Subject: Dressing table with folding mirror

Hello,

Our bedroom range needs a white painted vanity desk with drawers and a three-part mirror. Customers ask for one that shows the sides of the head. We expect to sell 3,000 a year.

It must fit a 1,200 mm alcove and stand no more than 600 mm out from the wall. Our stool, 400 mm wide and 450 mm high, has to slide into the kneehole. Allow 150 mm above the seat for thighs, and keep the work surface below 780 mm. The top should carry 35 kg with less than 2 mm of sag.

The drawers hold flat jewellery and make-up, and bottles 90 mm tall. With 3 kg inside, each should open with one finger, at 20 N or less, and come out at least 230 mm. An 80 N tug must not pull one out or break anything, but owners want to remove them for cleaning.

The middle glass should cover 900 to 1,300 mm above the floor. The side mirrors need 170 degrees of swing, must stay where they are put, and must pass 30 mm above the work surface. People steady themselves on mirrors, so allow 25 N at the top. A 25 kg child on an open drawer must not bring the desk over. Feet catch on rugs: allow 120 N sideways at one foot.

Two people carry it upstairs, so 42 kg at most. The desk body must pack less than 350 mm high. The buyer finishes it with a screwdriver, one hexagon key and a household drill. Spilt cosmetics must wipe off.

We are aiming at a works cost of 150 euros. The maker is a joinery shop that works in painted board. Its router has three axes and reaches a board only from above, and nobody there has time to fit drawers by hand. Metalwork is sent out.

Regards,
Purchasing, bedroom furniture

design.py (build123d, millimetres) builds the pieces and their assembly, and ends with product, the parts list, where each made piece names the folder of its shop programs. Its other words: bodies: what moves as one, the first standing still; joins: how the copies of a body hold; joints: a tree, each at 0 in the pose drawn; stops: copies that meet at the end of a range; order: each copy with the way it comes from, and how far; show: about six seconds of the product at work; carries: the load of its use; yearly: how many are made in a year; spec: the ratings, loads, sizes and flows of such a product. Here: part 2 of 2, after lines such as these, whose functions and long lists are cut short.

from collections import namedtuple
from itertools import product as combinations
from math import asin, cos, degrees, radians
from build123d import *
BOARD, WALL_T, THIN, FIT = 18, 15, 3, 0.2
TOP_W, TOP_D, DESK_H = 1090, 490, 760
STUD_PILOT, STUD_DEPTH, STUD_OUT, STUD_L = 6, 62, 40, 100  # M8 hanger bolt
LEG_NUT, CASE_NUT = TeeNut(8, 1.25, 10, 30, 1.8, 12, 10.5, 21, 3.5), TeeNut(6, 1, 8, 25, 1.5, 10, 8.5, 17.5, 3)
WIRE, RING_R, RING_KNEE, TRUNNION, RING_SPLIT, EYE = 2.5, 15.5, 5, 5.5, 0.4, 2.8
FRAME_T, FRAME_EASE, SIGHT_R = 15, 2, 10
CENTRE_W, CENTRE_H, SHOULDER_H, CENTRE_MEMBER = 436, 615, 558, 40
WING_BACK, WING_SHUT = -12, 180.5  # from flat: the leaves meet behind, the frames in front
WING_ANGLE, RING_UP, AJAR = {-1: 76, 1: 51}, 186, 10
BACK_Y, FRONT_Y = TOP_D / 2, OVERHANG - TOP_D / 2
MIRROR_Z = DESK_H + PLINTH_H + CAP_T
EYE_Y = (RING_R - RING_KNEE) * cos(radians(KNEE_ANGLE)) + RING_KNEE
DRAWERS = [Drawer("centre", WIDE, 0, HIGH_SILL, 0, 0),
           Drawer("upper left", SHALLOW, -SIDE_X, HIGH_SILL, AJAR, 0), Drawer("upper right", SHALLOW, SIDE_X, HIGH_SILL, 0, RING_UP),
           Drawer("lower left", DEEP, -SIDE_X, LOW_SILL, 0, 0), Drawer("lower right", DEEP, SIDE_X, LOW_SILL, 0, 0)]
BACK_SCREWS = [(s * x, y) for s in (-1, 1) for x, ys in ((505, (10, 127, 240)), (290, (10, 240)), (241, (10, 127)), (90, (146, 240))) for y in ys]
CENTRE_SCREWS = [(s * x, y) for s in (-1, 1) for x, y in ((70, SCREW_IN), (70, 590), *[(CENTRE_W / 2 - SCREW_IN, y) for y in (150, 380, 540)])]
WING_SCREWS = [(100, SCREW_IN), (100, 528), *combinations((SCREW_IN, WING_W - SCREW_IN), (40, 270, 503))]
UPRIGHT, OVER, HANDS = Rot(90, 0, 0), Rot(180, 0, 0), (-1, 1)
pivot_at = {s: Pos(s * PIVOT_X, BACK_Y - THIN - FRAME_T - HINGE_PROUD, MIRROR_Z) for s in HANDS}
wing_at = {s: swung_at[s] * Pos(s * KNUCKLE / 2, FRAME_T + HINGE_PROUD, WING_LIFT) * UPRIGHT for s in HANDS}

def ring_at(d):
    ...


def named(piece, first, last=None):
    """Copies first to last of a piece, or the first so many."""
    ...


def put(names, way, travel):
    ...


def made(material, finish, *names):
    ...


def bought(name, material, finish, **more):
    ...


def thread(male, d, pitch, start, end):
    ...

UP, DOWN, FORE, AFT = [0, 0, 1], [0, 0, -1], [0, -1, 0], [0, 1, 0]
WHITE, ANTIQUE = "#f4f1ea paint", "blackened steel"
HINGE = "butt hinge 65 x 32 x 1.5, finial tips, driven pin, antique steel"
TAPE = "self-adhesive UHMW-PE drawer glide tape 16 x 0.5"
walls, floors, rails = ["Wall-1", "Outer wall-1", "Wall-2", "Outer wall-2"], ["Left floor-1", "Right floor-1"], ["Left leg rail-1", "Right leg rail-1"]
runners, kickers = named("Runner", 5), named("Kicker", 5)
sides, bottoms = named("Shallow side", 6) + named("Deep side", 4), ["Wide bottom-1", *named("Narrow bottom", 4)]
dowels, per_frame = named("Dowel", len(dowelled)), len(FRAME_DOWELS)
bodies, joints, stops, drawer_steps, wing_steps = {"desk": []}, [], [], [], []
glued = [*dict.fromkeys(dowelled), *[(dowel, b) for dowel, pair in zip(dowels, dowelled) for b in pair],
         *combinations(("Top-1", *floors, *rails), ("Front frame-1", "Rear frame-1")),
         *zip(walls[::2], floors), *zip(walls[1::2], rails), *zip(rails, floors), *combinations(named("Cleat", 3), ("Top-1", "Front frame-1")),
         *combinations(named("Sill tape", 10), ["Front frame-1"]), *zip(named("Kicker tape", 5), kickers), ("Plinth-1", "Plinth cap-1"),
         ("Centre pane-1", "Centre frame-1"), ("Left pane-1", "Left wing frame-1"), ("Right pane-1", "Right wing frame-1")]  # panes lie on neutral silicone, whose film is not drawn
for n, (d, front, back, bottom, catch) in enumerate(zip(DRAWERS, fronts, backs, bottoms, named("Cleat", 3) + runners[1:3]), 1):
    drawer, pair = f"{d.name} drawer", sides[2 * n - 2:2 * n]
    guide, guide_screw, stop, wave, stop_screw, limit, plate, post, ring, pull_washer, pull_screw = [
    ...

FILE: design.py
for k, (s, side) in enumerate(zip(HANDS, ("Left", "Right"))):
    wing, frame = f"{side.lower()} wing", f"{side} wing frame-1"
    outer, inner, pins = [named(p, 2 * k + 1, 2 * k + 2) for p in ("Outer leaf", "Inner leaf", "Hinge pin")]
    outer_screws, inner_screws = named("Hinge screw", 6 * k + 1, 6 * k + 6), named("Hinge screw", 6 * k + 13, 6 * k + 18)
    moving, moving_screws, fixed_screws = (outer, outer_screws, inner_screws) if s < 0 else (inner, inner_screws, outer_screws)
    screws = named("Backing screw", len(CENTRE_SCREWS) + k * len(WING_SCREWS) + 1, len(CENTRE_SCREWS) + (k + 1) * len(WING_SCREWS))
    behind, edge = -wing_at[s].z_axis.direction, -s * wing_at[s].x_axis.direction
    bodies[wing] = [frame, f"{side} pane-1", f"{side} backing-1", *screws, *moving, *moving_screws, *(pins if s < 0 else [])]
    joints.append({"name": wing, "type": "hinge", "on": "desk", "moves": wing, "at": pivot_at[s].position, "axis": [0, 0, -s],
                   "range": [WING_BACK - WING_ANGLE[s], WING_SHUT - WING_ANGLE[s]], "holds_by": [pins[0], inner[0]]})
    stops += [{"joint": wing, "at": WING_BACK - WING_ANGLE[s], "between": [outer[0], inner[0]]}, {"joint": wing, "at": WING_SHUT - WING_ANGLE[s], "between": [frame, "Centre frame-1"]}]
    # Each hinge stays whole on its driven pin and is opened flat for its screws: on the wing at the bench, then on the centre frame with the wing folded forward.
    wing_steps += [{"group": wing, "steps": [{"put": [frame]}, put([f"{side} pane-1"], behind, 10), put([f"{side} backing-1"], behind, 10), put(screws, behind, 15),
                                             *[put(list(hinge), edge, 10) for hinge in zip(outer, inner, pins)], put(moving_screws, edge, 30)]},
                   put([f"@{wing}"], [s, 0, 0], 40), put(fixed_screws, [s, 0, 0], 30)]

product = {
    "name": "Vanity desk with tri-fold mirror",
    "yearly": 3000,
    "pieces": {
        **made("MDF", WHITE, "Top", "Front frame", "Wall", "Outer wall", "Left floor", "Right floor", "Wide front", "Shallow front", "Deep front", "Plinth", "Plinth cap", "Centre frame", "Left wing frame", "Right wing frame",
               "Rear frame", "Back", "Centre backing", "Left backing", "Right backing"),
        **made("beech", WHITE, "Leg", "Support", "Left leg rail", "Right leg rail"),
        **made("beech", "beech", "Runner", "Kicker", "Cleat", "Stop"),
        **made("plywood", "plywood", "Shallow side", "Deep side", "Wide back", "Shallow back", "Deep back", "Wide bottom", "Narrow bottom"),
        **made("galvanised steel DX51D", "zinc steel", "Guide"),
        **made("zinc", "#38332b paint", "Pull plate", "Pull post"),
        **made("spring steel", "#38332b paint", "Ring"),
        **{f"{p} pane": bought(f"silvered float glass 3 mm, cut to the {p.lower()} frame", "glass", "mirror") for p in ("Centre", "Left", "Right")},
        **{p: bought(HINGE, "mild steel", ANTIQUE) for p in ("Outer leaf", "Inner leaf", "Hinge pin")},
        "Dowel": bought("wood dowel 6 x 30, beech, fluted", "beech", "beech"),
        "Glide": bought("screw-on furniture glide 20 x 4", "PA6", "white plastic"),
        **{p: bought(TAPE, "UHMW-PE", "white plastic") for p in ("Sill tape", "Kicker tape")},
        "Wall strap": bought("furniture anti-tip strap 20 x 185, nylon webbing, two eyes", "nylon webbing", "white fabric"),
        "Wall plug": bought("nylon wall plug 6 x 40", "PA6", "grey plastic"),
        "Hanger bolt": bought("hanger bolt M8 x 100, zinc steel", "zinc steel", "zinc steel", threads=thread(True, 8, 1.25, 0, STUD_OUT) + thread(True, 8, -3.6, 0, STUD_OUT - STUD_L)),
        **{p: bought(f"screw-on tee nut M{n.m} x {n.h}, flange {n.flange}, steel", "mild steel", "zinc steel", threads=thread(False, n.m, n.pitch, n.t - n.h, n.t)) for p, n in (("Leg nut", LEG_NUT), ("Support nut", CASE_NUT))},
        "Insert": bought("screw-in furniture nut M6 x 10, wood thread 12", "zinc alloy", "zinc", threads=thread(False, 6, 1, -10, -4) + thread(True, 12, -3.5, 0, -10)),
        **{p: bought(f"furniture connector bolt M6 x {n}, 4 mm hex socket, zinc steel", "zinc steel", "zinc steel", threads=thread(True, 6, 1, -n, 30 - n)) for p, n in (("Bolt", 35), ("Case bolt", 50))},
        "Washer": bought("large washer M6, ISO 7093, 6.4 x 18 x 1.6", "zinc steel", "zinc steel"),
        "Spring washer": bought("spring lock washer M6, DIN 127 B, 6.1 x 11.8 x 1.6", "zinc steel", "zinc steel"),
        "Penny washer": bought("large or penny washer M4, 16 x 1.2, zinc steel", "zinc steel", "zinc steel"),
        "Floor screw": {"bought": "WOOD 4x40"}, "Rail screw": {"bought": "WOOD 4x60"}, "Cleat screw": {"bought": "WOOD 3.5x40"}, "Plinth screw": {"bought": "WOOD 4x60"},
        "Back screw": {"bought": "WOOD 3x16"}, "Glide screw": {"bought": "WOOD 3x20"}, "Backing screw": {"bought": "WOOD 3x12"}, "Hinge screw": {"bought": "WOOD 3x25", "finish": ANTIQUE},
        "Guide screw": {"bought": "TAPPING 3.5x9.5"}, "Stop screw": {"bought": "TAPPING 3.5x19"}, "Limit screw": {"bought": "TAPPING 3.5x9.5"}, "Pull screw": {"bought": "ISO7045 M4x20"},
        "Strap screw": {"bought": "TAPPING 4.2x22"}, "Wall screw": {"bought": "TAPPING 4.2x50"},
        "Leg nut screw": {"bought": "WOOD 3.5x16"}, "Support nut screw": {"bought": "WOOD 3x16"}, "Friction washer": {"bought": "DIN137 M4"},
    },
    "bodies": bodies,
    "joins": [[a, b, "glue"] for a, b in glued],
    "joints": joints,
    "stops": stops,
    "order": [
        {"put": ["Front frame-1"]}, put(named("Sill tape", 10), AFT, 20), put(dowels[:per_frame], AFT, 20), put(walls + runners + kickers, AFT, 30), put(named("Kicker tape", 5), DOWN, 10),
        put(dowels[per_frame:2 * per_frame], AFT, 25),
        {"group": "rear frame", "steps": [{"put": ["Rear frame-1"]}, put(named("Support nut", 4), FORE, 20), put(named("Support nut screw", 12), FORE, 20)]}, put(["@rear frame"], AFT, 30),
        *[step for k, side in enumerate(("left", "right")) for step in (
            {"group": f"{side} floor", "steps": [{"put": [rails[k]]}, put(named("Leg nut", 2 * k + 1, 2 * k + 2), UP, 20), put(named("Leg nut screw", 6 * k + 1, 6 * k + 6), UP, 20), put([floors[k]], DOWN, 20)]},
            put([f"@{side} floor"], DOWN, 30))],
        put(named("Floor screw", 6), DOWN, 45), put(named("Rail screw", 6), DOWN, 65), put(dowels[2 * per_frame:], UP, 25),
        {"group": "top", "steps": [{"put": ["Top-1"]}, put(named("Cleat", 3), DOWN, 20), put(named("Cleat screw", 6), DOWN, 45)]}, put(["@top"], UP, 50),
        *drawer_steps, put(["Back-1"], AFT, 20), put(named("Back screw", len(BACK_SCREWS)), AFT, 20), put(["Wall strap-1"], AFT, 10), put(["Penny washer-6"], AFT, 10), put(["Strap screw-1"], AFT, 30),
        *[step for n in range(1, 5) for step in (
            {"group": f"leg {n}", "steps": [{"put": [f"Leg-{n}"]}, put([f"Hanger bolt-{n}"], UP, 70), put([f"Glide-{n}"], DOWN, 20), put([f"Glide screw-{n}"], DOWN, 25)]}, put([f"@leg {n}"], DOWN, 50))],
        {"group": "mirror", "steps": [{"put": ["Centre frame-1"]}, put(named("Insert", 4), AFT, 15), put(["Centre pane-1"], AFT, 10), put(["Centre backing-1"], AFT, 10),
                                      put(named("Backing screw", len(CENTRE_SCREWS)), AFT, 15), put(["Plinth cap-1"], DOWN, 20), put(["Plinth-1"], DOWN, 20), put(named("Plinth screw", 3), DOWN, 65)]},
        put(["@mirror"], UP, 50), put(named("Support", 2), AFT, 20), put(named("Washer", 8), AFT, 10), put(named("Spring washer", 8), AFT, 10), put(named("Case bolt", 4) + named("Bolt", 4), AFT, 55),
        *wing_steps, put(["Wall plug-1"], AFT, 10), put(["Penny washer-7"], FORE, 10), put(["Wall screw-1"], FORE, 55),
    ],

    "show": [
        {"move": {"left wing": -50, "right wing": -25, "centre ring": 80, "lower right ring": 80}, "seconds": 1.2},
        {"move": {"centre drawer": 230, "lower right drawer": 200, "upper left drawer": 140}, "seconds": 1.4},
        {"move": {"centre drawer": 0, "lower right drawer": 0, "upper left drawer": 0}, "seconds": 1.2},
        {"move": {"left wing": 102, "right wing": 127, "centre ring": 0, "lower right ring": 0}, "seconds": 1.5},
        {"move": {"left wing": 0, "right wing": 0}, "seconds": 1.2},
    ],
    "carries": [{"on": ["Top-1"], "newtons": 400}, *[{"on": [bottom], "newtons": 30} for bottom in (bottoms[0], bottoms[-1])]],

    "spec": {"size": [TOP_W, None, MIRROR_Z + CENTRE_H],
             "loads": [{"joint": "centre drawer", "newtons": 200}, {"on": "Ring-1", "newtons": 100, "way": FORE, "at": (ring_at(DRAWERS[0]) * Pos(0, -EYE_Y - RING_R)).position},
                       {"on": "Centre frame-1", "newtons": 30, "way": AFT, "at": [0, BACK_Y - THIN - FRAME_T, MIRROR_Z + CENTRE_H - CENTRE_MEMBER / 2]}]},
}
